**Kick-off: driverless pallet truck, low lift**

Our customers' halls move heavy goods between production and dispatch all day, and they can't find drivers. They need a low-lift pallet truck that does these runs by itself among people on foot. When the automation stops, anyone trained must be able to take over by hand on the spot. We expect to build 120 a year.

**Load.** 3,000 kg, centred 600 mm from the pallet's near end. Pallets are 1,200 x 1,000 mm with lengthwise bottom boards, entered from the 1,000 mm end. Each end has two openings, 100 mm high and 327 mm wide, either side of a 145 mm centre block. Carry the pallet at least 80 mm off the floor.

**Room.** At most 2,300 mm long, 1,250 mm wide and 2,600 mm high. A goods lift on one site limits the empty truck to 1,000 kg.

**Running.** At least 1.3 m/s laden. From top speed with full load it must stop within 1.5 m, on a dusty floor too. Floors have joints and dips up to 5 mm. Pallets are set down within 20 mm of their place, with no wires or markers in the halls. Indoors, 5 to 40 °C.

**Energy.** Site chargers are 24 V; connected power may not exceed 5.3 kW. Two shifts a day means changing batteries, and most halls have no hoist.

**Hand control.** A grip must stand 500 N downward.

**Standard.** ISO 3691-4.

**Cost.** Aim for a build cost of €30,000, with at most €60,000 of tooling in all.

**Our shop.** We are steel fabricators. We have no press line, and nothing longer than about 800 mm fits our milling machine.

---

**Where 3,000 kg ends up**

Forks hanging free ahead of an axle need a counterweight. With its centre 400 mm behind the axle it would weigh 3,000 x 600 / 400 = 4,500 kg, and the whole truck may weigh 1,000. So the fork tips get rollers, 1,509 mm from the drive wheel when the forks are down. They carry 29.4 kN x 1,228 / 1,509 = 24 kN of the payload; 5.5 kN reaches the driven end.

**What rises and what stays down**

Lifting the body with the forks would save a linkage. But the body adds about 600 kg to the 3,190 kg of payload and forks, and the ram would need 41 kN. I let only the grey carriage and its forks rise. Two cranks and two upper links, 165 mm between pivots, keep them level, and a 60 x 6 mm torque tube makes both forks rise together.

One cylinder of 63 mm bore stands behind the battery. Near the top the forks climb 1.11 mm per millimetre of ram, so it needs 3,190 x 9.81 x 1.11 = 35 kN. It gives 37.4 kN at 120 bar and 40.5 kN at the relief valve. At 35 mm/s the lift takes 3 s and 1.2 kW of hydraulic power, which a 2.2 kW pump covers within the power limit.

**Forks that fit a 100 mm opening**

The lowered forks are 85 mm high and 185 mm wide. Solid bars 59 mm deep would weigh nearly 100 kg each. I weld hollow forks from 10 mm webs and a 6 mm deck in S355, which also leaves room for the rods.

Each crank pushes a rod 913 mm long, which swings the wheel arm down. With the forks low, a bogie takes 12.9 kN at 134 mm against a lever of 35 mm, so the rod carries 49 kN. An 80 x 20 mm flat buckles at about 133 kN. Its M20 x 1.5 adjusting stud works at 49,000 / 272 = 180 MPa, in class 10.9. Two greased bronze bushes, 25 x 40 mm, see 25 MPa. Turning the rod's head levels the fork tip.

The carriage is an 8 mm channel with two full-height ribs. Links and ram bend it with about 8.4 kN m just above the pallet stop: 8,400,000 / 55,000 = 150 MPa in S235.

**One wheel to drive and steer**

Two fixed drive wheels could steer by speed difference, but need a second traction motor, gearbox and inverter. One steered wheel needs only a 400 W servo, which suits both the cost and the power limit.

The 2.5 kW motor turns at 2,800 rpm through 23.8:1 into a 250 mm wheel: 1.5 m/s. Rated torque of 195 N m gives 1.56 kN at the tyre; rolling 3,900 kg at 2% takes 0.77 kN. The motor stands still above the swivelling gearbox, so its cables don't twist.

For steering, a 50:1 reducer and gears of 20 and 90 teeth give 255 N m, 700 at peak. Scrubbing an 80 mm tyre on the spot takes about 0.6 x 6,200 x 0.08 / 4 = 74 N m. A four-point slewing ring, 240 mm across, carries gearbox and wheel.

**Grip on a dusty floor**

The drive slides 10 mm up and down on two posts. Two springs press it with 3.4 kN, and its weight makes that about 4.5 kN. At a friction of 0.4, and with 0.77 kN of rolling drag, this would stop the laden truck in 1.7 m from 1.5 m/s, which is too far. Even from 1.3 m/s it would take 1.7 x (1.3 / 1.5)² = 1.28 m and leave under 0.2 s to react. Two 10 mm plungers on the lift's pressure line add 1.7 kN at full load, and the 1.7 m falls to 1.35 m. Two castors carry the rest.

The spring brake's 14 N m becomes 14 x 23.8 / 0.125 = 2.7 kN at the tyre. Normal stops use the motor first, with the steering alive.

**A battery that earns its weight**

A lithium pack would be lighter and dearer. The driven end weighs about 7.0 kN empty, while springs, weight and plungers can press with 6.5 kN at the relief valve. Half the battery's weight gone would take off 0.9 kN, and the castors could lift. So I use 24 V, 270 Ah lead-acid, 223 kg.

Without a hoist it must leave sideways. The tray is 204 mm wide and 550 high over its eyes; the doorway is 214 x 572. It slides on HDPE rails, and two lift-out steel gates hold it, so the door only keeps them upright.

**Steel we can cut, plastic we can form**

The body is 850 mm wide, too big for our mill. Accurate faces therefore sit on the 25 mm drive plate, 464 mm wide, which is machined after welding. Pin seats in the weldments are reamed in line. Most other steel pieces are laser cut, bent and welded, with no tools of their own.

Injection moulds for the large covers would use up the tooling money, so front cover, cowl and lid are vacuum formed in ABS and routed. Only the two small handle shells are injection moulded. Their grips are sintered nylon, and the handle's clevis is an investment casting. The linkage's pins are 42CrMo4, hardened and ground.

**Seeing over the load and round the corners**

A portal of 80 x 40 x 3 mm tube carries an obstacle camera, the control cabinet and, at its top, a 3D lidar that looks out over loads up to about 2.2 m high. Two safety scanners sit on the front corners of the bumper, where 270° each covers front and sides. Photocells watch the fork tips. A rubber contact edge runs round the bumper.

**Taking over by hand**

A tiller on a turret steers by wire. A gas spring lifts it, and the truck brakes at either end of its swing. Parked at 47°, its head would stand 17 mm ahead of the bumper and hit a person before the contact edge does. So it parks at 53°, with the head 15 mm behind the front of that edge, which is 14 mm thick and can be pressed flat first. There the gas spring is drawn out to 184 of its 185 mm, and the head stays 50 mm below the cabinet. With 500 N on one grip, the nylon loop sees about 15 MPa and each turret bearing 4.8 kN, against a static rating of 7.8 kN. The turret shaft sees 130 MPa, in C45.

**Bought parts, leads and hoses**

Motors, gearbox, slewing ring, cylinder, pump unit, castors, sensors and controllers are bought. Power electronics sit on an aluminium plate under the front cover. Cabinet leads run inside the posts; fork leads run in guard tubes, with a slack loop between body and carriage. Two separately fused stop lines run down one post each. One hose feeds the cylinder and two small ones the plungers.

**Order of assembly and service**

The rear wall is reamed while open, then welded into the frame. Castors and the complete drive unit go in, then posts, springs and pump unit, then cranks and links. The finished forks are pinned on with the cylinder, followed by controllers, turret, bumper, portal, cabinet and leads. The front cover slides on round the cowl, and the battery and its lid come last. Later, the cover slides off with the tiller in place, the wheel is unscrewed through a front hatch, and eight nipples grease the linkage.

**Check against the brief**

- Payload 3,000 kg: to be tested. The ram has 8% in hand at 120 bar, before pin friction, which must be worked out first. If it takes more, cylinder and plungers both need larger bores. The carriage and the forks round their wheel windows need a fatigue sum for their welds and a proof load.
- Pallet: met. Forks enter with 15 mm of height and at least 57 mm on either side to spare, and carry it 95 mm up, where 80 is asked.
- Size: met. 1,105 of 1,250 mm wide, 2,297 of 2,600 high, and about 2,220 of 2,300 long with the tiller pulled down.
- Mass: estimated at 900 kg; to be weighed.
- Speed: met, 1.5 m/s empty and, laden, the 1.3 m/s asked: the wheel pulls 1.56 kN against 0.77 kN of drag.
- Stopping in 1.5 m: to be tested. 1.35 m leaves little for reaction time: 0.15 / 1.5 = 0.1 s, too short for scanner, controller and brake. So while the pallet photocell sees a pallet, the controller holds the truck to 1.3 m/s, where braking takes 1.35 x (1.3 / 1.5)² = 1.01 m and over 0.3 s remains. With less friction than 0.4, the wheel must be pressed down harder; beyond 0.5 kN more, that takes ballast to keep the castors down.
- Floor: not shown yet. The drive has 10 mm of travel each way. The lowered forks clear the floor by 7 mm, only 2 more than the worst joint, and the rods set their tips only in steps of 3 mm. Each must be set to the higher step and measured, and worn rollers must be changed early.
- 5 to 40 °C: to be tested. A filtered fan cools the control cabinet.
- Power: 5.3 kW is met only as the sum of the rated powers, about 5.2 kW at 24 V. For short peaks the motors draw more: pump and inverter together 130 + 120 = 250 A, or 6.0 kW. The buyer must say whether the limit covers that; if so, the controllers must hold the truck to 220 A.
- Battery change: to be tested. Pulling it takes roughly 0.5 kN, so it needs a trolley with a puller, which isn't designed yet. Nor is a full shift on one charge shown: the halls' runs must be set against 24 x 270 = 6.5 kWh.
- Placing within 20 mm: to be tested.
- ISO 3691-4: missed when driving forks first. There only two ordinary photocells with 0.5 m of reach look ahead near the floor, and they don't count as detection of people. Before release it needs a further safety scanner that looks past the fork tips, at a place still to be found where a load won't blind it. If there is none, the truck may drive forks first only where people on foot are shut out. The rest is to be tested.
- Grip load: 500 N is met on paper; the turret bearings come closest, with 4.8 of 7.8 kN.
- Taking over on the spot: to be tested with the navigation computer off. The horn is driven by that computer, so it first needs an output of the safety controller.
- Cost and tooling: not costed; quotes for 120 trucks a year must be set against €30,000 and €60,000. Laser-cut weldments, formed covers, one traction drive and lead-acid cells serve them.

The model doesn't yet have the further safety scanner needed before release, nor the horn's new output.

A trade-off I accept: forks 685 mm over both can't enter a 1,200 x 800 pallet from its 800 mm end. The contact edge is 14 mm thick, so at speed only the scanners protect people. That stays open until their fields are shown to outreach the stopping distance.

design.py (build123d, millimetres) builds the pieces and their assembly, and ends with product, the parts list, where each made piece names the folder of its shop programs. Its other words: bodies: what moves as one, the first standing still; joins: how the copies of a body hold; joints: a tree, each at 0 in the pose drawn; holds_by: the pair that keeps a setting, or hand, or load; flexible: thin and springy; stops: copies that meet at the end of a range; loops: pins that close a linkage; couples: gears, screws, belts and cables; followers: pushed along until they touch; rolls: how it runs on the floor; springs: their two ends; cables: drawn only; order: each copy with the way it comes from, and how far; show: about six seconds of the product at work; comes_out: pulls right out; along: threaded on before the wire is fixed; carries: the load of its use; yearly: how many are made in a year; spec: the ratings, loads, sizes and flows of such a product; drives: what moves each axis; tools: tool points with their payload; unit: two parts of one bought reducer or screw. Part 1 of 6:

FILE: design.py
"""Autonomous low-lift pallet truck, 3,000 kg. x runs along the forks from the skirt's front face."""
import functools
import math

from build123d import *


# ---------------------------------------------------------------- sizes: body
HALF = 425  # half the body's width
SIDE_T = 10
INSIDE = HALF - SIDE_T
DECK_Z = 92  # top of the bumper, on which the body stands
CORNER = 95  # the facets at the front corners
SKIRT_TOP, SEAM_Z, SEAM_X = 313, 336, 262  # the seam under and behind the front cover
SEAM = 2
COVER_REAR = 335
FOOT_PAD = (192, 688, 862)  # front, bottom and top of the pad for a portal foot
SIDE_REAR = [(695, DECK_Z), (665, 683, 20), (690, 726, 20), (688, 975, 22), (500, 1046, 560), (COVER_REAR + SEAM, 1062)]
HATCH_HALF = 216
HATCH_SCREW, HATCH_FOOT_T = (34, 190), 8  # on the castor shelves
DOOR = (340, 554, 239, 811)
DOOR_T, DOOR_R = 3, 12
DOOR_X = (DOOR[0] + DOOR[1]) / 2
LATCH_Z, LATCH_W, LATCH_H = 750, 32, 114
GATES_X = (DOOR[0] + 20, DOOR[1] - 20)  # two bars behind the door keep the battery in
DOOR_PADS = [(x, z) for x in GATES_X for z in (300, 750)]  # on the gates
MID_X, MID_T, MID_TOP = 328, 8, 1040  # bulkhead between drive and battery
REAR_X, REAR_T = 558, 10  # bulkhead behind the battery
FLOOR_Z, FLOOR_T = 227, 12  # battery floor
SHELF_Z, SHELF_T, SHELF_IN = 175, 10, 160  # castor shelves
SHELF_WAY = (295, 385)  # for the leads from the bumper
CROSS_Z = 805  # cross tube on the rear bulkhead
REAR_COVER = [(684, 782), (689, 845), (672, 908), (684, 972), (612, 1006), (612, 978)]  # its skirt follows the arc of the carriage's cap
REAR_POST = (655, 66, 4, 912)  # place, width, thickness, top
LID_AT, LID_SLOPE = (338, 0, 1046), 11
LID_L, LID_HALF = 274, 411
LEDGE_W, LEDGE_T = 10, 4
COAT = 0.08  # powder
HAND_HOLD = (7, 25, -48, 48, 6)
LID_ARC = (125, 620)  # the crown's place along the lid, and its radius
LID_HIGH = 40
LID_TRAY = (128, 226, 96)
COVER_WALL, COWL_WALL, LID_WALL = 4.6, 3.4, 3.9  # as the sheets thin over their tools
COVER_DRAFT, COVER_FLUSH = 1.2, 275  # behind this x its sides are trimmed flush with the frame's
COVER_PLAN = [(250, 0, 328, 96), (560, 13, 328, 103), (880, 60, 330, 124), (1130, 114, 332, 160)]  # z, front x, crease y, side x
COVER_FRONT = [(-40, 200), (420, 200), (420, 1100), (203, 1068, 28), (154, 900, 90), (-40, 758)]
COVER_FACET = [(-140, -300), (620, -300), (620, 1300), (273, 1300), (154, 900, 70), (-140, 676)]
FACET_Y, FACET_WAY = 340, (0.17, 1, -0.62)
TRIM_DEEP, COWL_TRIM_DEEP = 95, 13  # how far the edges are routed in from each side
PANEL_AT, PANEL_LEAN, PANEL_T = (22, 0, 436), 5, 3
PANEL = [(0, -14, 600), (160, 6, 45), (212, 400), (-212, 400), (-160, 6, 45)]
VENT = [(-130, 476, 20), (130, 476, 20), (162, 720, 20), (-162, 720, 20)]  # breathes through the gap behind the panel
TAPE_AT, TAPE_T, TAPE_LEAN = (171, 215), 2.5, 7.5
SKIRT_TAPE_T = 5.7
NOTCH_Z, NOTCH_R, NOTCH_DEEP = 826, 12, 218  # the cover slides off round the cowl
POCKET_AT, POCKET_SLOPE, POCKET_Y = (265, 1068), 2.5, 283
POCKET = (80, 210)
DECK_SLOPE = math.degrees(math.atan2(COVER_FRONT[2][1] - COVER_FRONT[3][1], COVER_FRONT[2][0] - COVER_FRONT[3][0]))
SHOULDER_SLOPE = math.degrees(math.atan2(COVER_FRONT[4][1] - COVER_FRONT[5][1], COVER_FRONT[4][0] - COVER_FRONT[5][0]))
TAB_Y, TAB_T, TAB_LOW, COVER_SCREW_Z = 192, 5, 1000, 1020  # the cover is screwed on from the battery well
COWL = [(92, 690), (-2, 1048, 72), (700, 1168), (700, 690)]
COWL_HALF = 125
COWL_FLOOR, COWL_WELL = 1060, 80
SHAFT_WAY_D, SHAFT_WAY_DEEP = 78, 36
COWL_SCREWS = [(78, 903), (168, 996)]
COWL_LINE, LINE_W, LINE_DEEP = [(170, 984), (84, 984), (84, 944), (102, 876)], 2, 0.6  # the joint line on each side, engraved
COWL_STAY, COWL_STAY_T, COWL_REST = (118, 182), 4, (120, 1101)  # and half width and top of the rest for its rear
BUTTON_HOLE, KEY_HOLE = 22.5, 19.2  # IEC 60947-5-1 panel hole; anti-vandal switch
DISCONNECT_Y, GAUGE_Y, KEY_Y = 36, -26, -76  # on the deck plate
DISCONNECT_SCREWS = [(-26, 0), (26, 0)]
SWITCH_SCREWS, SWITCH_TOP = [(0, -25), (0, 25)], -COVER_WALL - TAB_T  # the disconnect hangs on a bracket of the frame
DECK_HOLES = [(0, DISCONNECT_Y, 16), *((x, DISCONNECT_Y, 5.5) for x, _ in DISCONNECT_SCREWS), (0, GAUGE_Y, BUTTON_HOLE), (0, KEY_Y, BUTTON_HOLE)]

# ---------------------------------------------------------------- sizes: bumper and scanners
BUMPER_FRONT, BUMPER_REAR, BUMPER_HALF, BUMPER_R = -122, 690, 552.5, 160
BUMPER_T, BUMPER_H, EDGE_T = 6, 30, 14
BUMPER_SCREWS = [(167 + 73 * k, 150) for k in range(5)]
RAIL_T, RAIL_TOP = 8, 166
CLIP_AT = (-42, 0)
SCANNER_AT = (-12, 448)
HOOD_W, HOOD_H, GUARD_H, THIN = 70, 104, 50, 3
HOOD_SCREWS = [(-18, -20), (-18, 20)]
SCANNER_PLUG, PLUG_WAY_D = (16, 20), 16  # in the hood's back
SCANNER_LEAD = (-59, SCANNER_PLUG[0])  # where its lead goes down through the bumper
SCANNER_SCREWS = [(-16, 40), (16, 40)]
GUARD_SCREW = (6, 26)

# ---------------------------------------------------------------- sizes: drive and steering
STEER_X = 170
WHEEL_D, WHEEL_W = 250, 80
WHEEL_BOLTS = (80, 5)  # pitch circle and number
HELICAL, BEVEL = (16, 56), (10, 68)  # pitch radii in the gearbox
LAY_Y = sum(HELICAL)
MODULE, RING_TEETH, PINION_TEETH, BACKLASH = 3, 90, 20, 0.2
RING_BORE, PINION_BORE, KEYWAY = 115, 20, (6, 12.8)  # keyway to DIN 6885
GEAR_Z, GEAR_W, PINION_Z, PINION_W = 301, 25, 302, 30
PINION_R, PINION_ANGLE = MODULE * (RING_TEETH + PINION_TEETH) / 2, 52
PINION_AT = (PINION_R * math.cos(math.radians(PINION_ANGLE)), PINION_R * math.sin(math.radians(PINION_ANGLE)))
PLATE_Z, PLATE_T = 351, 25
PLATE_TOP = PLATE_Z + PLATE_T
SLEW_D, SLEW_H = 240, 30
SLEW_TOP = GEAR_Z + GEAR_W + SLEW_H  # the floor of the recess that centres the ring in the drive plate
SLEW_IN, SLEW_OUT = (139, 8, 22.5), (217, 8, 22.5)  # bolt circles of the slewing ring: diameter, number, first angle
TOOLING = [(x, y) for x in (-45, 45) for y in (-145, 145)]  # hold the drive plate on the mill
MOTOR_BOLTS, MOTOR_PILOT, MOTOR_H = (196, 4), 160, 225
SERVO_BOLTS, SERVO_PILOT = (92, 4), 60
BRAKE_BOLTS, BRAKE_H = (132, 3), 55
DRIVE_END_D, DRIVE_END = 19, (-49, -16)  # the rotor's lower end: its tip and its shoulder, from the motor's flange
INPUT_GAP = 1  # between that shoulder and the gearbox's input, since each runs in bearings of its own
BRAKE_END_D, BRAKE_HUB = 20, (2, 26)  # the rotor's upper end, and the hub's faces on it, from the motor's top
SLIP, LEAD_IN = 0.02, 0.5  # the keyed hubs slide on: H7/g6, off the shaft
KEY_B, KEY_T1, KEY_T2, KEY_EDGE = 6, 3.5, 2.8, 0.3  # DIN 6885 A: width and height, depth in the shaft (P9) and in the hub (JS9), chamfer
MOTOR_KEY_L, BRAKE_KEY_L = 28, 20
CIRCLIP_T, CIRCLIP_GROOVE, CIRCLIP_SLOT = 1.2, 19, 1.3  # DIN 471, over the brake's hub
CIRCLIP_B, CIRCLIP_LUG, CIRCLIP_GAP, CIRCLIP_HOLE = 2.6, 4, 3.6, 2
ENCODER_SCREWS = [(-30, 0), (30, 0)]
HOME_AT = (76, -103)  # centre switch over the ring gear
HOME_TURN = math.atan2(HOME_AT[1], HOME_AT[0])
GUIDE_Y, GUIDE_D, GUIDE_TOP = 190, 30, 590
SPIGOT_D, SPIGOT_L, POST_WASHER = 20, 9, (13, 35, 5)  # at both ends of a post, in reamed holes; washer to DIN 6340
SLEEVE_Z, SLEEVE_L, SLEEVE_D = 236, 200, 50
SPRUNG = 10  # travel of the drive each way
SPRING = dict(wire=8, outer=50, active_coils=9, free_length=182, fitted_length=GUIDE_TOP - SLEEVE_Z - SLEEVE_L)
GUIDE_BOLTS, GUIDE_T = [(-15, 52), (15, 52)], 10
PRESSURE_X, PLUNGER_D, PRESSURE_L = STEER_X + 44, 10, 170  # cylinders that press the drive down with the load
CASTOR_AT, CASTOR_D, CASTOR_TRAIL = (175, 293), 125, 38
CASTOR_BOLTS = [(x, y) for x in (-40, 40) for y in (-52.5, 52.5)]  # top plate 140 x 110 to EN 12532

# ---------------------------------------------------------------- sizes: forks and lift
FORK_Y, FORK_W, FORK_TOP, FORK_LOW = 250, 185, 85, 26
HEEL, TAPER, TIP, TIP_W = 790, 1730, 1938, 100
WEB_T, DECK_T, TIP_LOW = 10, 6, 24
WEB_IN = FORK_W / 2 - WEB_T
TAPER_ANGLE = math.degrees(math.atan2((FORK_W - TIP_W) / 2, TIP - TAPER))
WEB_R = 30  # inside radius of the bend at the taper
WEB_LEG = (WEB_R + WEB_T) * math.tan(math.radians(TAPER_ANGLE / 2))
WEB_NOSE = (TIP - TAPER - WEB_T) / math.cos(math.radians(TAPER_ANGLE)) - WEB_LEG
BELLY_LOW = 7
WEB_BELLY = [(1480, FORK_LOW, 60), (1528, BELLY_LOW, 30), (1620, BELLY_LOW, 200)]
WINDOW = [(1508, 64, 8), (1600, 64, 30), (1640, 48, 30), (1684, 44, 8)]  # x, half width, radius
SMALL_WINDOW = (1740, 54, 76)
CARRIAGE_X, CARRIAGE_TOP, CARRIAGE_T = 715, 790, 8
CAP_X = 690  # the cap runs 3 to 7 from the rear cover at every height, too close for a finger
EAR_TOP = 170  # where the heel of a web is welded to the carriage
DUCT, DUCT_D, DUCT_WALL = (725, 1675), 15, 1.5
DUCT_Y, DUCT_Z = FORK_Y - WEB_IN + DUCT_D / 2, FORK_TOP - DECK_T - DUCT_D / 2
CARRIAGE_HALF = FORK_Y + FORK_W / 2
STOP = [(-389, 162), (389, 162), (389, 228), (346, 283), (-346, 283), (-389, 228)]
PALLET_SENSOR_Z = 110  # faces the deck of an EN 13698 pallet, on the floor and carried
STROKE = 110
CRANK_AT, LIFT_AT = (490, 140), (650, 100)  # crank pivots in the drive frame and in the fork heel
PUSH_R, PUSH_ANGLE = 52, 38  # the crank's short arm
PUSH_AT = (LIFT_AT[0] - PUSH_R * math.sin(math.radians(PUSH_ANGLE)), LIFT_AT[1] - PUSH_R * math.cos(math.radians(PUSH_ANGLE)))
ARM_AT, BOGIE_AT = (1545, 30), (1679, 40)
LEVER_R, LEVER_ANGLE = 37.5, 22  # the wheel arm's short arm
LEVER_AT = (ARM_AT[0] - LEVER_R * math.sin(math.radians(LEVER_ANGLE)), ARM_AT[1] + LEVER_R * math.cos(math.radians(LEVER_ANGLE)))
ROD_L = math.dist(PUSH_AT, LEVER_AT)
ROD_SLOPE = math.degrees(math.atan2(LEVER_AT[1] - PUSH_AT[1], LEVER_AT[0] - PUSH_AT[0]))
ROD_W, ROD_T, EYE_D, EYE_L = 80, 20, 35, 90
ROD_HEAD, ROD_HEAD_H = (-20, 55), 35  # along the rod from the crank's pin
STUD_D, STUD_PITCH, STUD, STUD_NUT = 20, 1.5, (32, 122), 10  # half a turn of a rod's head moves its fork's tip by 3
HEAD_THREAD = 27  # blind, so that the bushes' seat stays whole
SOCKET_D, SOCKET, SOCKET_LAP = 35, (85, 135), 40
CHEEK_IN, CHEEK_T = 46, 15
CHEEK_OUT = CHEEK_IN + CHEEK_T
PIVOT_BUSH = 40  # length of the greased bronze bushes of rods, cranks and arms
COLLAR_D, COLLAR_T = 40, 12
BOSS_D, BOSS_L = 40, 2 * WEB_IN - 2
ARM_BOSS_D, ARM_BOSS_L = 35, BOSS_L - 2 * COLLAR_T  # between two collars on the webs
ARM_LOCK_Y, PUNCH_D = WEB_IN - COLLAR_T / 2, 6  # the arm's pin is locked in the outer collar, through a hole in the deck
NIPPLE_D, NIPPLE_IN = 6, 4  # grease nipples to DIN 71412, and how deep their taper thread goes
EYE_NIPPLE, ARM_NIPPLE = 25, 55  # they rise at these angles toward the fork's window
TORQUE_D, TORQUE_WALL, TORQUE_HALF, JOURNAL_D = 60, 6, 326, 40
BLOCK_Y, BLOCK_T = 352, 30
BLOCK_SCREWS = (-42, 0, 42)
BALL_D, BALL_W, RACE_D, RACE_W = 53, 28, 62, 22  # spherical plain bearing GE 40 to ISO 12240-1
PIVOT_D, ROD_PIN_D, LINK_PIN_D, PIN_D, RAM_PIN_D, LOCK_D = 25, 25, 22, 20, 25, 5
PLAY = 0.05  # running clearance, off the shaft
SEAT = 0.02  # bearing seats are this much under size: N7
ROLLER_D, ROLLER_W, ROLLER_PITCH, BOGIE_T = 80, 68, 122, 10
BOGIE_HORN, BOGIE_ROCK = 30, 7  # with the forks down, the horn meets the deck at this angle, before the tyre can
LINK_AT, LINK_T, LUG_T, LUG_R, LUG_OUT = (595, 710), 20, 10, 24, 27
REACH = (LIFT_AT[0] - CRANK_AT[0], LIFT_AT[1] - CRANK_AT[1])
LINK_END = (LINK_AT[0] + REACH[0], LINK_AT[1] + REACH[1])
LINK_Y = FORK_Y - WEB_IN + 1 + LINK_T / 2
LINK_LOCK_Y, LOCK_WAY_D = LINK_Y + LINK_T / 2 + 1 + LUG_T / 2, 16  # a punch reaches the lock through the carriage's cap
LINK_PIN_TAIL = 20  # tapped M8 for a rod that turns and pulls the pin through the carriage's flange
RAM_FOOT, RAM_HEAD, RAM_EYE, RIB_T = (640, 280), (730, 620), 40, 12
RAM_WAY = [(CARRIAGE_X - 20, RAM_HEAD[1] - 15), (RAM_HEAD[0] + 15, RAM_HEAD[1] - 15, 14), (RAM_HEAD[0] + 15, RAM_HEAD[1] + 15, 14), (CARRIAGE_X - 20, RAM_HEAD[1] + 15)]  # a notch for the reamer
RAM_L = math.dist(RAM_FOOT, RAM_HEAD)
RAM_LEAN = math.degrees(math.atan2(RAM_HEAD[0] - RAM_FOOT[0], RAM_HEAD[1] - RAM_FOOT[1]))
PACK_AT = (263, -315, 430)
PACK_SCREWS, PACK_FLANGE = [(y, z) for y in (-74, 74) for z in (-18, 18)], 12
TIP_SCREWS = [(-26, 40), (-26, 64)]  # from the tip along the web, and height
TIP_MID = (TIP_SCREWS[0][1] + TIP_SCREWS[1][1]) / 2
TIP_SENSOR, TIP_WINDOW = (-34, -4, 18, 16), 1  # rear, face, half height and thickness; the guard's window clears the face by this all round

# ---------------------------------------------------------------- sizes: turret and tiller
TURRET_X, TURRET_Z = 190, 1032
TURRET_D, TURRET_JOURNAL = 25, (-63, 8)  # the shaft in its two 6205 bearings
TURRET_BOLTS, CLEVIS_BOLTS = (84, 4), (52, 4)
TURRET_T, TURRET_R, TURRET_FIX = 12, 21, [(y, 983) for y in (-62, -42, 42, 62)]
STOP_D, STOP_PIN_Z = 10, 17
STOP_HOLE, REST_HOLE, DOWEL_OVER = 9.97, 7.97, 0.01  # reamed under size for dowels of m6
TURRET_SWING, STOP_R = 60, 42  # the head stays a hand's breadth from the posts; the wheel steers half as far again
STOP_ANGLE = math.radians(TURRET_SWING) + math.asin(STOP_D / STOP_R)
STOP_PINS = [(-STOP_R * math.cos(STOP_ANGLE), s * STOP_R * math.sin(STOP_ANGLE)) for s in (-1, 1)]
DETENT_Z, DETENT_HOLE, DETENT_NOSE = -22, 7, 13.5  # two ball plungers park the turret straight ahead
BALL_PLUNGER_D, BALL_PLUNGER_L, BALL_PLUNGER_BALL = 16, 24, 10  # thread, length and ball
COWL_STAY_SCREWS = [(-47, -22), (-47, 22)]
ANGLE_SCREWS = [(66, -9), (66, 9)]
RING_Z, RING_D, RING_T = 1062, 150, 10
CLEVIS_Z = RING_Z + RING_T
CLEVIS_HALF, CLEVIS_GAP, CLEVIS_R, CLEVIS_BASE, CLEVIS_RIM, CLEVIS_NOSE = 50, 31, 42, 16, 36, -28
CLEVIS_SLOT = 11  # half the notch in the rim, for the gas spring
TILLER_AT, TILLER_ANGLE, TILLER_PIN_D = (211, 1153), 53, 16  # parked, its head stands 15 behind the front of the bumper's edge
TILLER_DROP = 46  # the grips stay a finger's breadth above the deck's switches
LEDGE_X, LEDGE_Y = (-34, -26), 21  # the tiller's low stop, inside the clevis's cheeks
ARM_W, ARM_H, ARM_WALL, ARM_TAIL, ARM_L = 60, 50, 4, 28, 426
STRUT_FOOT, STRUT_HEAD = (170, 1108), (171, -36)  # in the truck, and along and above the tiller
REST_PIN = (-22, -29)  # along and above the tiller
HEAD_REAR, HEAD_FRONT = 222, 428
HEAD = [(220, 37, -31, 31, 11), (260, 48, -31, 40, 13), (320, 54, -32, 46, 15), (380, 58, -38, 46, 17), (440, 58, -50, 44, 19)]  # x, half width, bottom, top, corner
HEAD_WALL, HEAD_SEAM = 3, 0.2
HEAD_CROWN, HEAD_DRAFT = (math.tan(math.radians(a)) for a in (1.5, 1))
POD, POD_HALF = [(232, -24), (352, -88, 16), (420, -30), (420, 18), (232, 18)], 34
HEAD_SCREWS, NOSE_SCREW = [(240, 0), (320, 0)], (362, 0)
TONGUE = [side / 2 - ARM_WALL - 0.3 for side in (ARM_W, ARM_H)]  # half sizes of the throttle's spigot in the arm
KEY_PAD = (318, 372, 36)  # rear, front, half width
NOSE = [(HEAD_FRONT, -48), (447, -52, 4), (480, -14, 50), (488, 24, 10), (452, 42, 30), (HEAD_FRONT, 44)]
NOSE_HALF, THROTTLE_AT = 64, (443, -4)
BELLY_CREASE, BELLY_PIVOT = (485.5, -16), (485, -7)
BELLY_DIMPLE, DIMPLE_LEAN = (493, 13, 22, 12), 12  # its floor along and above the tiller, its width and length
GRIP_D, GRIP_WALL = 32, 4
GRIP_ROOTS, STUB_L, STUB_LOCK = [(406, 2), (276, 6)], 41, 34  # steel stubs on the arm
GRIP = [(401, 120, -8), (380, 179, -22), (336, 203, -23), (296, 177, -13), (281, 120, -1)]
TILLER_SWITCH, SWITCH_MARK = (30, 14), 12  # along and above the tiller; it faces a hole in the far cheek at each end of the swing
MARK_BEYOND = 5  # each hole's middle lies so many degrees past its end, which leaves 37 of the 46 degrees for driving

# ---------------------------------------------------------------- sizes: portal and cabinet
POST_X, TUBE_W, TUBE_H, TUBE_WALL, TUBE_R = 267, 80, 40, 3, 5
FOOT, FOOT_T = (197, 337, 695, 853), 6
FOOT_BOLTS = [(POST_X + x, z) for x in (-56, 56) for z in (714, 809)]
POST_Y = HALF + FOOT_T + TUBE_H / 2
POST_LOW, PORTAL_TOP = 684, 2201
TRUNK_Z, TRUNK_AT, BEAM_WAY, WAY_D = 775, (255, 330), 90, 25  # cable ways
BEAM_SLOTS, BEAM_SLOT = (310, 437), (42, 50, 14)
BOX = (172, 363, 161, 109)  # lidar box: front, rear, half width, depth
BOX_CORNER = 24
LIDAR_X, LIDAR_LIFT = 252, 12
LIDAR_POSTS = [(x, y) for x in (-35, 35) for y in (-35, 35)]
LIDAR_SCREWS = [(x, y) for x in (-18, 18) for y in (-24, 24)]
CAMERA_HALF, CAMERA_Z, CAMERA_TIP, CAMERA_TILT = 52, 2166, -9, 50
CAMERA_X, CAMERA_LEAD = 26, CAMERA_Z - 14
CAMERA_SWING = 24
CAMERA_SCREWS = [(0, 0), (-CAMERA_SWING * math.cos(math.radians(CAMERA_TILT - 20)), CAMERA_SWING * math.sin(math.radians(CAMERA_TILT - 20)))]
CHEEK_SCREWS = [(34, -18), (34, 18)]
CAB_X, CAB_REAR, CAB_HALF, CAB_LOW, CAB_TOP, CAB_T, CAB_R = 56, 305, 399, 1629, 2044, 2, 25
CAB_MID = (CAB_LOW + CAB_TOP) / 2
HANGER_X, HANGER_L = 237, 252
HANGER_SCREWS = [(250, CAB_MID - 96), (250, CAB_MID + 96)]
HINGE_Y, HINGE_L, HINGE_LEAF = 286, 84, 29
HINGE_SCREWS = [(19, y) for y in (-30, 0, 30)]
ANTENNA_AT, ANTENNA_H = (152, 300), 184
LAMP_AT, LAMP_TILT = (128, -122, 2100), 32
LAMP_LEAD, LIDAR_LEAD = (LAMP_AT[0] + 34, LAMP_AT[1]), (LIDAR_X + 72, 0)  # holes for leads
LEAD_D, THIN_LEAD_D = 18, 12  # pass an M12 and an M8 plug
LAMP_SCREWS = [(0, -12), (0, 12)]
SCREEN_Z, SCREEN, GLASS = 1832, (255, 200), (218, 156)
SCREEN_SCREWS, SCREEN_DEEP = [(x, y) for y in (-78, 78) for x in (-80, 80)], 38
KEYS = [(170, SCREEN_Z + 48 * k) for k in (1.5, 0.5, -0.5, -1.5)]
BUTTONS = [(-168, SCREEN_Z + 72 * k) for k in (1, 0, -1)]
SIDE_STOP = (101, 1699)
CATCH_SCREWS = [(72, -150), (72, 150)]
HINGE_AT, COVER_OPEN = (CAB_X, CAB_TOP + 4), 83
LIP_W, LIP_GAP = 12, 4  # a lip round the mouths of cover and shell, and the room between the two
SEAL_W, SEAL_T = 8, 6  # sponge rubber on the shell's lip, squeezed by a third
STAY_FOOT, STAY_HEAD, STAY_BOSS, STAY_FULL = (72, 1706), (40, 1950), 18, 365  # gas springs of the cover
STAY_Y, STAY_L = CAB_HALF - CAB_T - STAY_BOSS - 5, math.dist(STAY_FOOT, STAY_HEAD)
SOUNDER_AT = (130, 60)
MOUNT_X = 281  # face of the mounting plate
FAN_AT = (140, 230)
FAN_SCREWS = [(x, y) for x in (-35.75, 35.75) for y in (-35.75, 35.75)]  # 80 mm fan
OUTLET_AT = (FAN_AT[0], -FAN_AT[1])
FILTER_W, FILTER_T, MAT_D, MAT_T = 84, 8, 76, 5  # under the inlet and the outlet
PC_AT, DIN_AT, BOARD_AT = (215, 1880), (-140, 1935), (-140, 1745)
PC_SCREWS = [(y, z) for y in (-108, 108) for z in (-45, 45)]
DIN_SCREWS = [(-200, 0), (200, 0)]
BOARD, BOARD_LIFT = (140, 90, 1.6), 10
BOARD_SCREWS = [(x, y) for x in (-65, 65) for y in (-40, 40)]

# ---------------------------------------------------------------- sizes: battery and power
BATTERY, TRAY_SIDE, TRAY_END, BATTERY_EYE = (204, 796, 500), 3, 5, 50  # twelve cells 198 x 65 to IEC 60254-2; it passes the door with its eyes
FLOOR_TOP = FLOOR_Z + FLOOR_T
SLIDE_W, SLIDE_T, SLIDE_H, SLIDE_LEAD_IN = 36, 8, 30, 30  # the plastic rails on which it slides out at the side
SLIDE_SCREWS, SLIDE_SINK = [(22, y) for y in (-330, -110, 110, 330)], 1  # their heads lie under the sliding face
BATTERY_AT = (DOOR_X, 0, FLOOR_TOP + SLIDE_T)
BATTERY_GUIDE, GUIDE_LEAD_IN = (32, 15, 560), 60  # in the far corners of the well
GATE, GATE_TONGUE, GATE_GRIP = (32, 12, 536), 16, (440, 18)  # its sizes, the width of its tongue, and its finger hole
GUIDES_X = (MID_X + MID_T + BATTERY_GUIDE[0] / 2, REAR_X - BATTERY_GUIDE[0] / 2)
CLAMP_Y = 200
CLAMP_SCREWS, CLAMP_SLOT = [(-18, 36), (18, 36)], 14
PLUG_AT, PLUG_NOSE, PLUG_DEEP, PLUG_SCREWS = (-345, 985), (66, 26), 32, [(-46, 0), (46, 0)]
SINK_X, SINK_Z = MID_X - 10, 840  # aluminium plate of the controllers
SINK_SCREWS = [(y, z) for y in (-365, 365) for z in (-100, 100)]
FUSE_Y, BLADES_Y, MAIN_Y, BRANCH_Y, CONTACTOR_Y, TERMINALS_Y, INPUTS_Y, SERVO_DRIVE_Y, INVERTER_Y = -345, -290, -222, -150, -88, -32, 40, 138, 282
INVERTER_SCREWS = [(y, z) for y in (-82, 82) for z in (-62, 62)]
UNIT_SCREWS, FLANGE_T = [(0, -62), (0, 62)], 7
HOSE_WAY, SENSOR_WAY = (-205, 206), (205, 206)  # openings in the bulkhead
POWER_CLIPS = [(-100, 82), (100, 82)]  # their screws in the controller plate
LEAD_CLIPS = [(270, 330), (270, 660)]  # their screws in the bulkhead
FLOOR_CLIPS = [(470, -168), (470, 188)]  # for the hose and the forks' leads, under the battery floor

CLEAR = {3: 3.4, 4: 4.5, 5: 5.5, 6: 6.6, 8: 9, 10: 11, 12: 13.5}  # ISO 273 medium
CLINCH = {3: 4.2, 4: 5.4, 5: 6.4, 6: 8.7}  # holes for self-clinching nuts
PITCH = {3: 0.5, 4: 0.7, 5: 0.8, 6: 1, 8: 1.25, 10: 1.5, 12: 1.75, 16: 2}
SIDES = (-1, 1)
BASE = (Align.CENTER, Align.CENTER, Align.MIN)
CUT, KEEP = Mode.SUBTRACT, Mode.INTERSECT
X, Y, Z = Vector(1, 0, 0), Vector(0, 1, 0), Vector(0, 0, 1)


# ---------------------------------------------------------------- features
def outline(points, inset=0):
    """A polygon of (x, y) or (x, y, radius) corners, moved inward by inset."""
    turn = math.copysign(1, sum(a[0] * b[1] - b[0] * a[1] for a, b in zip(points, [*points[1:], points[0]])))
    corners = []
    for a, b, c in zip([points[-1], *points], points, [*points[1:], points[0]]):
        m, n = (Vector(q[1] - p[1], p[0] - q[0]).normalized() * turn for p, q in ((a, b), (b, c)))
        radius = b[2] - inset * math.copysign(1, m.cross(n).Z * turn) if len(b) > 2 else 0
        corners.append((Vector(b[0], b[1]) - (m + n) * (inset / (1 + m.dot(n))), radius))
    with BuildSketch() as sketch:
        Polygon(*[(p.X, p.Y) for p, _ in corners[::int(turn)]], align=None)
        for p, radius in corners:
            if radius > 0:
                fillet(sketch.vertices().sort_by_distance(p)[0], radius)
    return sketch.sketch


def frame_of(x0, x1, y0, y1, *radius):
    return [(x, y, *radius) for x, y in ((x0, y0), (x1, y0), (x1, y1), (x0, y1))]


def both_sides(points):
    """An outline that is symmetric about its x axis, from the half at +y."""
    return [*points, *((p[0], -p[1], *p[2:]) for p in points[::-1])]


def around(discs):
    """The outline that wraps discs (x, y, radius), given anticlockwise."""
    spans = []
    for a, b in zip(discs, [*discs[1:], discs[0]]):
        way = math.atan2(b[1] - a[1], b[0] - a[0]) - math.acos((a[2] - b[2]) / math.dist(a[:2], b[:2]))
        spans.append((way, *(Vector(c[0] + c[2] * math.cos(way), c[1] + c[2] * math.sin(way)) for c in (a, b))))
    with BuildSketch() as sketch:
        with BuildLine():
            for disc, last, span in zip(discs, [spans[-1], *spans], spans):
                middle = last[0] + (span[0] - last[0]) % math.tau / 2
                ThreePointArc(last[2], (disc[0] + disc[2] * math.cos(middle), disc[1] + disc[2] * math.sin(middle)), span[1])
                Line(span[1], span[2])
        make_face()
    return sketch.sketch


def circle_of(diameter, count, start=45):
    return [(diameter / 2 * math.cos(a), diameter / 2 * math.sin(a)) for a in (math.radians(start + 360 * k / count) for k in range(count))]


def moved(points, by):
    return [(p[0] + by[0], p[1] + by[1]) for p in points]


def mirrored(points):
    return [(s * p[0], p[1]) for s in SIDES for p in points]


def slab(points, z0, z1, on=Plane.XY, mode=Mode.ADD):
    extrude(on.offset(z0) * (outline(points) if isinstance(points, list) else points), z1 - z0, dir=on.z_dir, mode=mode)


def block(x0, x1, y0, y1, z0, z1, *radius, mode=Mode.ADD):
    slab(frame_of(x0, x1, y0, y1, *radius), z0, z1, mode=mode)


def rounds(d, z0, z1, at=((0, 0),), on=Plane.XY, mode=Mode.ADD):
    with Locations(*[on.location * Pos(p[0], p[1], z0) for p in at]):
        Cylinder(d / 2, z1 - z0, align=BASE, mode=mode)


def holes(d, at=((0, 0),), z0=-400, z1=400, on=Plane.XY):
    rounds(d, z0, z1, at, on, CUT)


def sunk(d, mouth, top, at=((0, 0),), on=Plane.XY, depth=400):
    """Holes with a 90 degree countersink or lead-in at top."""
    with Locations(*[on.location * Pos(p[0], p[1], top) for p in at]):
        CounterSinkHole(d / 2, mouth / 2, depth, 90)


def turned(points, on=Plane.XZ, mode=Mode.ADD):
    """A body of revolution from (radius, height) corners."""
    revolve(on * outline(points), Axis(on.origin, on.y_dir), mode=mode)


def fold(a, b, angle, t, r, on=Plane.XY):
    """Bends the sheet on the plane at its edge a-b, toward the left of a-b; gives the plane of the flange."""
    start, end = on.from_local_coords(a), on.from_local_coords(b)
    axis = Axis(start + on.z_dir * (t + r if angle > 0 else -r), (end - start) * math.copysign(1, angle))
    add(Solid.revolve(Face(Wire.make_polygon([start, end, end + on.z_dir * t, start + on.z_dir * t])), abs(angle), axis))
    return Plane(axis.position + (start - axis.position).rotate(axis.located(Location(-axis.position)), abs(angle)), end - start,
                 on.z_dir.rotate(Axis((0, 0, 0), axis.direction), abs(angle)))


def strip(points, t, r):
    """The section of a bent sheet: its outer face runs through the points, and the metal lies to their left."""
    ways = [Vector(b[0] - a[0], b[1] - a[1]).normalized() for a, b in zip(points, points[1:])]
    near, far = [], []
    for p, m, n in zip(points, [ways[0], *ways], [*ways, ways[-1]]):
        q, side = Vector(p[0], p[1]) + Z.cross(m + n) * (t / (1 + m.dot(n))), m.cross(n).Z
        near.append((p[0], p[1], *([r + t * (side > 0)] if abs(side) > 1e-6 else [])))
        far.append((q.X, q.Y, *([r + t * (side < 0)] if abs(side) > 1e-6 else [])))
    return outline(near + far[::-1])


def creases(part, least=3):
    faces = {}
    for face in part.faces():
        for edge in face.edges():
            faces.setdefault(edge, []).append(face)
    return [e for e, fs in faces.items() if len(fs) == 2 and fs[0].normal_at(e @ 0.5).get_angle(fs[1].normal_at(e @ 0.5)) > least]


def toothed(teeth):
    """A spur gear of 20 degrees, with a tooth on its x axis."""
    pitch, pressure = MODULE * teeth / 2, math.radians(20)
    base, tip, root = pitch * math.cos(pressure), pitch + MODULE, pitch - 1.25 * MODULE
    involute = lambda a: math.tan(a) - a
    half = lambda r: (math.pi * MODULE / 2 - BACKLASH) / (2 * pitch) + involute(pressure) - involute(math.acos(min(base / r, 1)))
    spot = lambda r, a: (r * math.cos(a), r * math.sin(a))
    low = max(base, root)
    flank = [low, (low + tip) / 2, tip]
    edges = []
    for k in range(teeth):
        a, step = math.tau * k / teeth, math.tau / teeth
        edges += [Edge.make_three_point_arc(*[spot(r, a + s * half(r)) for r in flank]) for s in SIDES]
        edges += [Edge.make_line(spot(root, a + s * half(low)), spot(low, a + s * half(low))) for s in SIDES if low > root]
        edges.append(Edge.make_three_point_arc(spot(tip, a - half(tip)), spot(tip, a), spot(tip, a + half(tip))))
        edges.append(Edge.make_three_point_arc(spot(root, a + half(low)), spot(root, a + step / 2), spot(root, a + step - half(low))))
    return Face(Wire(edges))


# ---------------------------------------------------------------- places
def lengthwise(y, at=(0, 0)):
    """For a piece sketched in x and z, whose thickness runs from y toward the viewer."""
    return Pos(at[0], y, at[1]) * Rot(90, 0, 0)


def crosswise(x, at=(0, 0)):
    """For a piece sketched in y and z, whose thickness runs from x toward the fork tips."""
    return Pos(x, at[0], at[1]) * Plane.YZ.location


def facing(at, way):
    """Its z axis along way; its y axis upward, if way is level."""
    way = Vector(way)
    return Plane(at, Z.cross(way) if abs(way.normalized().Z) < 0.9 else X - way * (way.X / way.length ** 2), way).location


def pattern(place, points, z=0, down=False):
    return [place * Pos(p[0], p[1], z) * Rot(180 * down, 0, 0) for p in points]


DECK = Plane(Pos(COVER_FRONT[3][0], 0, COVER_FRONT[3][1]) * Rot(0, -DECK_SLOPE, 0))
SHOULDER = Plane(Pos(COVER_FRONT[4][0], 0, COVER_FRONT[4][1]) * Rot(0, -SHOULDER_SLOPE, 0))
PANEL_FLOOR = Plane(Pos(*PANEL_AT) * Rot(0, PANEL_LEAN, 0) * facing((0, 0, 0), -X))
POCKETS = {s: Plane(Pos(POCKET_AT[0], s * POCKET_Y, POCKET_AT[1]) * Rot(0, -POCKET_SLOPE, 0)) for s in SIDES}
COWL_SIDES = {s: Plane((60, s * COWL_HALF, 824), (1, s * 0.054, 0), (-0.054, s, 0.004)) for s in SIDES}
LID = Pos(*LID_AT) * Rot(0, LID_SLOPE, 0)
STEER = Pos(STEER_X, 0, 0)
MOTOR_KEY_SEAT = Plane((DRIVE_END_D / 2 - KEY_T1, 0, sum(DRIVE_END) / 2), Z, X)  # the floors of the rotor's keyways
BRAKE_KEY_SEAT = Plane((BRAKE_END_D / 2 - KEY_T1, 0, MOTOR_H + sum(BRAKE_HUB) / 2), Z, X)
TURRET = Pos(TURRET_X, 0, 0)
TILLER = Pos(TILLER_AT[0], 0, TILLER_AT[1]) * Rot(0, TILLER_ANGLE, 0) * Rot(0, 0, 180)  # x along the arm, z above it
LAMP = Pos(*LAMP_AT) * Rot(0, -LAMP_TILT, 0)  # it shines along -x
CAMERA = Pos(CAMERA_X, 0, CAMERA_Z) * Rot(0, -CAMERA_TILT, 0)  # it looks along -x


# ================================================================ drive frame
def side_plate(door):
    radius = 15
    leg = (radius + SIDE_T) * math.tan(math.radians(22.5))
    front, low, top = FOOT_PAD
    with BuildPart() as part:
        slab([(CORNER + leg, DECK_Z), *SIDE_REAR, (COVER_REAR + SEAM, top, 4), (front, top, 8), (front, low, 8), (SEAM_X, low, 4),
              (SEAM_X, 380, 70), (CORNER + leg, SEAM_Z)], 0, SIDE_T)
        facet = fold((CORNER + leg, DECK_Z), (CORNER + leg, SEAM_Z), -45, SIDE_T, radius)
        across = CORNER * math.sqrt(2) - 2 * leg
        slab([(0, 0), (SEAM_Z - DECK_Z, 0), (SKIRT_TOP - DECK_Z, across), (0, across)], 0, SIDE_T, facet)
        stub = fold((0, across), (SKIRT_TOP - DECK_Z, across), -45, SIDE_T, radius, facet)
        slab(frame_of(0, SKIRT_TOP - DECK_Z, 0, HALF - CORNER - leg - HATCH_HALF - SEAM), 0, SIDE_T, stub)
        holes(10, FOOT_BOLTS, -1, SIDE_T)
        holes(CLEAR[6], BUMPER_SCREWS, -1, SIDE_T)
        holes(WAY_D + 1, [(POST_X, TRUNK_Z)], -1, SIDE_T)
        if door:
            slab(frame_of(*DOOR, DOOR_R), -1, SIDE_T, mode=CUT)
    return part.part


def make_door_side():
    return side_plate(door=True)


def make_blind_side():
    with BuildPart() as part:
        add(mirror(side_plate(door=False), Plane.XY, mode=Mode.PRIVATE))
    return part.part


def make_mid_bulkhead():
    notch, (rest, top), (wide, high) = INSIDE - RAIL_T - 4, COWL_REST, PLUG_NOSE
    with BuildPart() as part:
        slab([(-notch, 104), (notch, 104), (notch, SHELF_Z - 4, 4), (INSIDE, SHELF_Z - 4), (INSIDE, MID_TOP), (rest, MID_TOP, 8), (rest, top, 8), (-rest, top, 8),
              (-rest, MID_TOP, 8), (-INSIDE, MID_TOP), (-INSIDE, SHELF_Z - 4), (-notch, SHELF_Z - 4, 4)], 0, MID_T)
        block(-54, 54, PLATE_Z - SPRUNG, PLATE_TOP + SPRUNG, 0, MID_T, 4, mode=CUT)  # ends the travel of the drive plate
        block(PLUG_AT[0] - wide / 2 - 1, PLUG_AT[0] + wide / 2 + 1, PLUG_AT[1] - high / 2 - 1, PLUG_AT[1] + high / 2 + 1, 0, MID_T, 4, mode=CUT)
        holes(WAY_D + 1, [HOSE_WAY, SENSOR_WAY])
        holes(8, TURRET_FIX + mirrored(moved(GUIDE_BOLTS, (GUIDE_Y, GUIDE_TOP))) + moved(SINK_SCREWS, (0, SINK_Z)) + moved(PACK_SCREWS, PACK_AT[1:]))
        holes(6, moved(PLUG_SCREWS, PLUG_AT) + mirrored(moved(CLAMP_SCREWS, (CLAMP_Y, BATTERY_AT[2] + BATTERY[2]))))
        holes(5, LEAD_CLIPS)
        sunk(CLEAR[6], 13.5, MID_T, mirrored([(TAB_Y, COVER_SCREW_Z)]))  # flush, out of the battery's way
    return part.part


def make_rear_bulkhead():
    with BuildPart() as part:
        block(-INSIDE, INSIDE, FLOOR_Z, 975, 0, REAR_T)
    return part.part


def make_battery_floor():
    with BuildPart() as part:
        block(MID_X + MID_T, REAR_X, -INSIDE, INSIDE, 0, FLOOR_T)
        slab(frame_of(DOOR_X - 42, DOOR_X + 42, -INSIDE - 10, -INSIDE + 12, 4), 0, FLOOR_T, mode=CUT)  # takes the door's hook
        for x in GATES_X:
            block(x - GATE_TONGUE / 2 - 0.5, x + GATE_TONGUE / 2 + 0.5, -INSIDE - 10, GATE[1] + 0.5 - INSIDE, 0, FLOOR_T, mode=CUT)
        sunk(CLEAR[12], 26.9, FLOOR_T, [(CRANK_AT[0] + x, s * (BLOCK_Y + BLOCK_T / 2)) for x in BLOCK_SCREWS for s in SIDES])
        holes(5, FLOOR_CLIPS + [(x, y) for at, y in SLIDE_SCREWS for x in (MID_X + MID_T + at, REAR_X - at)])
    return part.part


def make_battery_guide():
    """Stands between the battery's far end and the side of the frame; its top leads a hoisted battery in."""
    wide, thick, high = BATTERY_GUIDE
    with BuildPart() as part:
        slab([(0, 0), (thick, 0), (thick, high - thick * math.tan(math.radians(GUIDE_LEAD_IN))), (0, high)], -wide / 2, wide / 2)
    return part.part


def make_battery_gate():
    """Stands in a notch of the floor, between the battery and the door, which shuts on it. Lifted by its tongue's length, it comes out through the doorway."""
    (wide, thick, high), (grip_at, d) = GATE, GATE_GRIP
    half = [(GATE_TONGUE / 2, -FLOOR_T, 3), (GATE_TONGUE / 2, 0), (wide / 2, 0), (wide / 2, high, 6)]
    with BuildPart() as part:
        slab([*half, *((-p[0], *p[1:]) for p in half[::-1])], 0, thick)
        holes(d, [(0, grip_at)])
    return part.part


SLIDE_SIDE = BATTERY_AT[0] - BATTERY[0] / 2 - MID_X - MID_T - 1  # the rail's upstand, 1 clear of the tray
SLIDE_SECTION = [(0, 0), (SLIDE_W, 0), (SLIDE_W, SLIDE_T), (SLIDE_SIDE, SLIDE_T), (SLIDE_SIDE / 2, SLIDE_H), (0, SLIDE_H)]


def make_battery_rail():
    """Lies along a bulkhead. Its ends are cut back both ways, to lead the tray in."""
    half, slope = BATTERY[1] / 2, math.tan(math.radians(SLIDE_LEAD_IN))
    with BuildPart() as part:
        slab(SLIDE_SECTION, -half, half, Plane.XZ)
        for s in SIDES:
            split(bisect_by=Plane((0, s * half, 0), z_dir=(slope, s, slope)), keep=Keep.BOTTOM)
        sunk(CLEAR[5], 11.2 + 2 * SLIDE_SINK, SLIDE_T, SLIDE_SCREWS)
    return part.part

def make_castor_shelf():
    shift = SIDE_T * math.tan(math.radians(22.5))
    with BuildPart() as part:
        slab([(SIDE_T, SHELF_IN), (MID_X, SHELF_IN), (MID_X, INSIDE), (CORNER + shift, INSIDE, 16), (SIDE_T, HALF - CORNER - shift, 16)], 0, SHELF_T)
        holes(10, moved(CASTOR_BOLTS, CASTOR_AT))
        holes(SPIGOT_D, [(STEER_X, GUIDE_Y)])
        holes(36, [SHELF_WAY])
        holes(8, [HATCH_SCREW])
    return part.part


def tube(wide, high, wall, radius, z0, z1):
    with BuildSketch() as section:
        RectangleRounded(wide, high, radius)
        RectangleRounded(wide - 2 * wall, high - 2 * wall, max(radius - wall, 0.5), mode=CUT)
    slab(section.sketch, z0, z1)


def make_cross_tube():
    with BuildPart() as part:
        tube(40, 60, 4, 6, -INSIDE, INSIDE)
        holes(6, on=Plane.XZ, z0=0)  # vent
    return part.part


def make_foot_rib():
    back, (x, z) = REAR_X + REAR_T, RAM_FOOT
    with BuildPart() as part:
        slab([(back, FLOOR_Z), (back + 36, FLOOR_Z, 30), (x + 28, z - 30, 20), (x + 28, z + 28, 20), (back + 36, z + 28, 12), (back + 36, CROSS_Z - 30),
              (back, CROSS_Z - 30)], 0, RIB_T)
        sunk(RAM_PIN_D, RAM_PIN_D + 1, RIB_T, [RAM_FOOT])
    return part.part


def make_link_lug():
    with BuildPart() as part:
        slab([(-LUG_OUT, -LUG_R), (LUG_R, -LUG_R, 18), (LUG_R, LUG_R, 18), (-LUG_OUT, LUG_R)], 0, LUG_T)
        sunk(LINK_PIN_D, LINK_PIN_D + 1, LUG_T)
        holes(LOCK_D, [(0, LUG_T / 2)], on=Plane.XZ)
    return part.part


def make_front_rail():
    with BuildPart() as part:
        block(-305, 305, 278, 328, 0, 6, 4)
    return part.part


def make_wheel_hatch():
    with BuildPart() as part:
        block(-HATCH_HALF, HATCH_HALF, DECK_Z, SKIRT_TOP, 0, SIDE_T, 2)
    return part.part


def make_hatch_foot():
    """Steered across, the wheel is unscrewed through the hatch, and taken out beneath the jacked truck."""
    x = HATCH_SCREW[0]
    with BuildPart() as part:
        slab(both_sides([(SIDE_T, 20), (x + 16, 20, 8)]), 0, HATCH_FOOT_T)
        holes(CLEAR[8], [(x, 0)])
    return part.part


def make_rear_cover():
    with BuildPart() as part:
        slab(strip(REAR_COVER, THIN, 4), -INSIDE, INSIDE)
    return part.part


def make_rear_post():
    with BuildPart() as part:
        block(0, REAR_POST[1], DECK_Z + 2, REAR_POST[3], 0, REAR_POST[2])
    return part.part


def make_lid_ledge():
    with BuildPart() as part:
        block(6, LID_L - 6, -LEDGE_W / 2, LEDGE_W / 2, 0, LEDGE_T)
    return part.part


def deck_angle(reach, half):
    """An angle between the bulkhead and the floor of a pocket, in that floor's frame."""
    on = POCKETS[1]
    low, corner = (on.to_local_coords(p) for p in (Vector(MID_X, 0, TAB_LOW), on.offset(-COVER_WALL).intersect(Axis((MID_X, 0, 0), Z))))
    slab(strip([(low.X, low.Z), (corner.X, corner.Z), (reach, -COVER_WALL)], TAB_T, TAB_T), -half, half, Plane.XZ)


def make_cover_tab():
    with BuildPart() as part:
        deck_angle(-30, 12)
        holes(6, z0=-10, z1=1, on=Plane(POCKETS[1].location.inverse() * crosswise(MID_X, (POCKET_Y, COVER_SCREW_Z))))
    return part.part


def make_switch_bracket():
    with BuildPart() as part:
        deck_angle(-36, 38)
        holes(16, z0=SWITCH_TOP)
        holes(5, DISCONNECT_SCREWS, SWITCH_TOP)
        sunk(CLEAR[5], 11.2, -COVER_WALL, SWITCH_SCREWS, depth=TAB_T)
    return part.part


def make_door():
    with BuildPart() as part:
        block(DOOR[0] + SEAM, DOOR[1] - SEAM, DOOR[2] + SEAM, DOOR[3] - SEAM, 0, DOOR_T, DOOR_R - SEAM)
        block(DOOR_X - 12, DOOR_X + 12, LATCH_Z - 50, LATCH_Z + 50, 0, DOOR_T, 2, mode=CUT)
    return part.part


def make_door_hook():
    with BuildPart() as part:
        slab(strip([(HALF - DOOR_T, 300), (HALF - DOOR_T, 268), (INSIDE, 250), (INSIDE, FLOOR_Z + 3)][::-1], THIN, 4), -35, 35)
    return part.part


def make_door_latch():
    """Flush slam latch: paddle in a pocket, and a sprung bolt behind the lintel."""
    back = DOOR_T - SIDE_T
    with BuildPart() as part:
        block(-LATCH_W / 2, LATCH_W / 2, -LATCH_H / 2, LATCH_H / 2, DOOR_T, DOOR_T + 3, 3)
        slab([(-49.8, DOOR_T), (-49.8, 0), (-42, back - 8), (49.8, back - 8), (49.8, DOOR_T)], -11, 11, Plane.YZ)
        holes(5, z1=back + 2)
        block(-10, 10, -46, 46, DOOR_T + 1, DOOR_T + 3, 3, mode=CUT)
        block(-8.5, 8.5, -26, 44, DOOR_T + 1, DOOR_T + 3.5, 3)
        rounds(13, DOOR_T + 1, DOOR_T + 3.5, [(0, -37)])
    return part.part


def make_latch_bolt():
    back = DOOR_T - SIDE_T
    with BuildPart() as part:
        slab([(49.8, back), (DOOR[3] - LATCH_Z + 7, back), (DOOR[3] - LATCH_Z - 1, back - 8), (49.8, back - 8)], -8, 8, Plane.YZ)
    return part.part


def make_latch_bracket():
    back = DOOR_T - SIDE_T - 8.5
    with BuildPart() as part:
        slab(strip([(-16, 0), (-16, back - 2), (16, back - 2), (16, 0)], 2, 1), -10, 10, Plane.XZ)
        holes(CLEAR[5])
    return part.part


def make_door_pad():
    with BuildPart() as part:
        rounds(20, 0, SIDE_T - DOOR_T)
    return part.part


# ================================================================ formed covers
def cover_side(x):
    return HALF - (COVER_FLUSH - x) * math.tan(math.radians(COVER_DRAFT))


def hollow(points, floor, high, inset):
    """What a recess with flanks of 45 degrees takes from a formed shell, round a flat floor."""
    with BuildPart() as part:
        loft([Plane.XY.offset(h - inset) * outline(points, -4 - h - inset * math.tan(math.radians(22.5))) for h in (0, high)])
        fillet(part.faces().sort_by(Axis.Z)[0].edges(), 8 + inset)
    return part.part.moved(floor.location)


@functools.cache
def cover_body(inset):
    """The front cover as a solid, run on below and behind its trim lines."""
    with BuildPart() as part:
        loft([Plane.XY.offset(z) * outline(both_sides([(front, crease, 20), (side, cover_side(side), 16), (400, cover_side(400))]), inset)
              for z, front, crease, side in COVER_PLAN])
        with BuildPart(mode=KEEP):
            slab(outline(COVER_FRONT, inset), -500, 500, Plane.XZ)
            for s in SIDES:
                way = Vector(FACET_WAY[0], s, FACET_WAY[2]).normalized()
                across = Plane((0, s * FACET_Y, 0), X - way * way.X, way)
                seen = [(*tuple(across.to_local_coords(Vector(p[0], s * FACET_Y, p[1])))[:2], *p[2:]) for p in COVER_FACET]
                slab(outline(seen, inset), -1400, 1400, across, KEEP)
        fillet([e for e in creases(part.part) if (e @ 0.5).Z > 700 and (e @ 0.5).X < 380], 12 - inset)
        recess = [*PANEL[:2], (225, 500), (-225, 500), PANEL[-1]]
        pocket = frame_of(-120, POCKET[0] / 2, -POCKET[1] / 2, POCKET[1] / 2, 20)
        for points, floor, high in ((recess, PANEL_FLOOR, 40), *((pocket, floor, 24) for floor in POCKETS.values())):
            add(hollow(points, floor, high, inset), mode=CUT)
            fillet([e for e in creases(part.part) if (e @ 0.5).Z > 300 and (e @ 0.5).X < 380], 12 - inset)
    return part.part


def trim_of(points, s, half):
    """A plane at one side of a shell, and on it the outline of points in x and z."""
    return Plane((0, s * half, 0), X, Y * s), outline([(p[0], -s * p[1], *p[2:]) for p in points])


def cover_trim(s):
    """What is routed off one side of the cover."""
    front, low, top = FOOT_PAD
    return trim_of([(-30, 280), (370, 280), (370, top + SEAM), (front - SEAM, top + SEAM, 11), (front - SEAM, low - SEAM, 11), (SEAM_X - SEAM, low - SEAM, 4),
                    (SEAM_X - SEAM, 380 + SEAM, 68), (CORNER - 10, SEAM_Z + SEAM, 40), (-30, SKIRT_TOP - 8)], s, HALF)


def beside_cowl(x, z):
    return COWL_SIDES[1].intersect(Axis((x, 0, z), Y)).Y + SEAM


def front_notch(z0=NOTCH_Z, z1=1110):
    """The notch for the cowl between two heights, seen from the front."""
    front = [SHOULDER.intersect(Axis((0, 0, NOTCH_Z), X)).X, COVER_FRONT[4][0], COVER_FRONT[3][0]]
    low, knee, top = ((beside_cowl(x, z), z) for x, z in zip(front, (NOTCH_Z, COVER_FRONT[4][1], COVER_FRONT[3][1])))
    at = lambda z, a, b: (a[0] + (b[0] - a[0]) * (z - a[1]) / (b[1] - a[1]), z, NOTCH_R)
    half = [at(z0, low, knee), *([(*knee, 100), at(z1, knee, top)] if z1 > knee[1] else [at(z1, low, knee)])]
    return outline([*half, *((-y, z, r) for y, z, r in half[::-1])])


def deck_notch():
    """The notch for the cowl, seen from above."""
    return outline(both_sides([(x, beside_cowl(x, COVER_FRONT[3][1]), NOTCH_R) for x in (NOTCH_DEEP - 30, COVER_REAR + 35)]))


def make_front_cover():
    with BuildPart() as part:
        add(cover_body(0))
        add(cover_body(COVER_WALL), mode=CUT)
        block(-50, COVER_REAR, 0.5 - HALF, HALF - 0.5, SKIRT_TOP + SEAM, 1200, mode=KEEP)
        for s in SIDES:
            on, scrap = cover_trim(s)
            slab(scrap, -TRIM_DEEP, 40, on, CUT)
        slab(front_notch(), 0, NOTCH_DEEP, Plane.YZ, CUT)
        slab(deck_notch(), MID_TOP, 1200, mode=CUT)
        slab(VENT, 0, 100, Plane.YZ, CUT)
        for x, y, d in DECK_HOLES:
            holes(d, [(x, y)], -10, 5, POCKETS[-1])
    return part.part


def tape(wide, long, thick):
    with BuildPart() as part:
        block(-wide / 2, wide / 2, -long / 2, long / 2, 0, thick)
    return part.part


def make_front_panel():
    with BuildPart() as part:
        slab([*PANEL[:2], (210, 388, 3), (-210, 388, 3), PANEL[-1]], 0, PANEL_T)
    return part.part
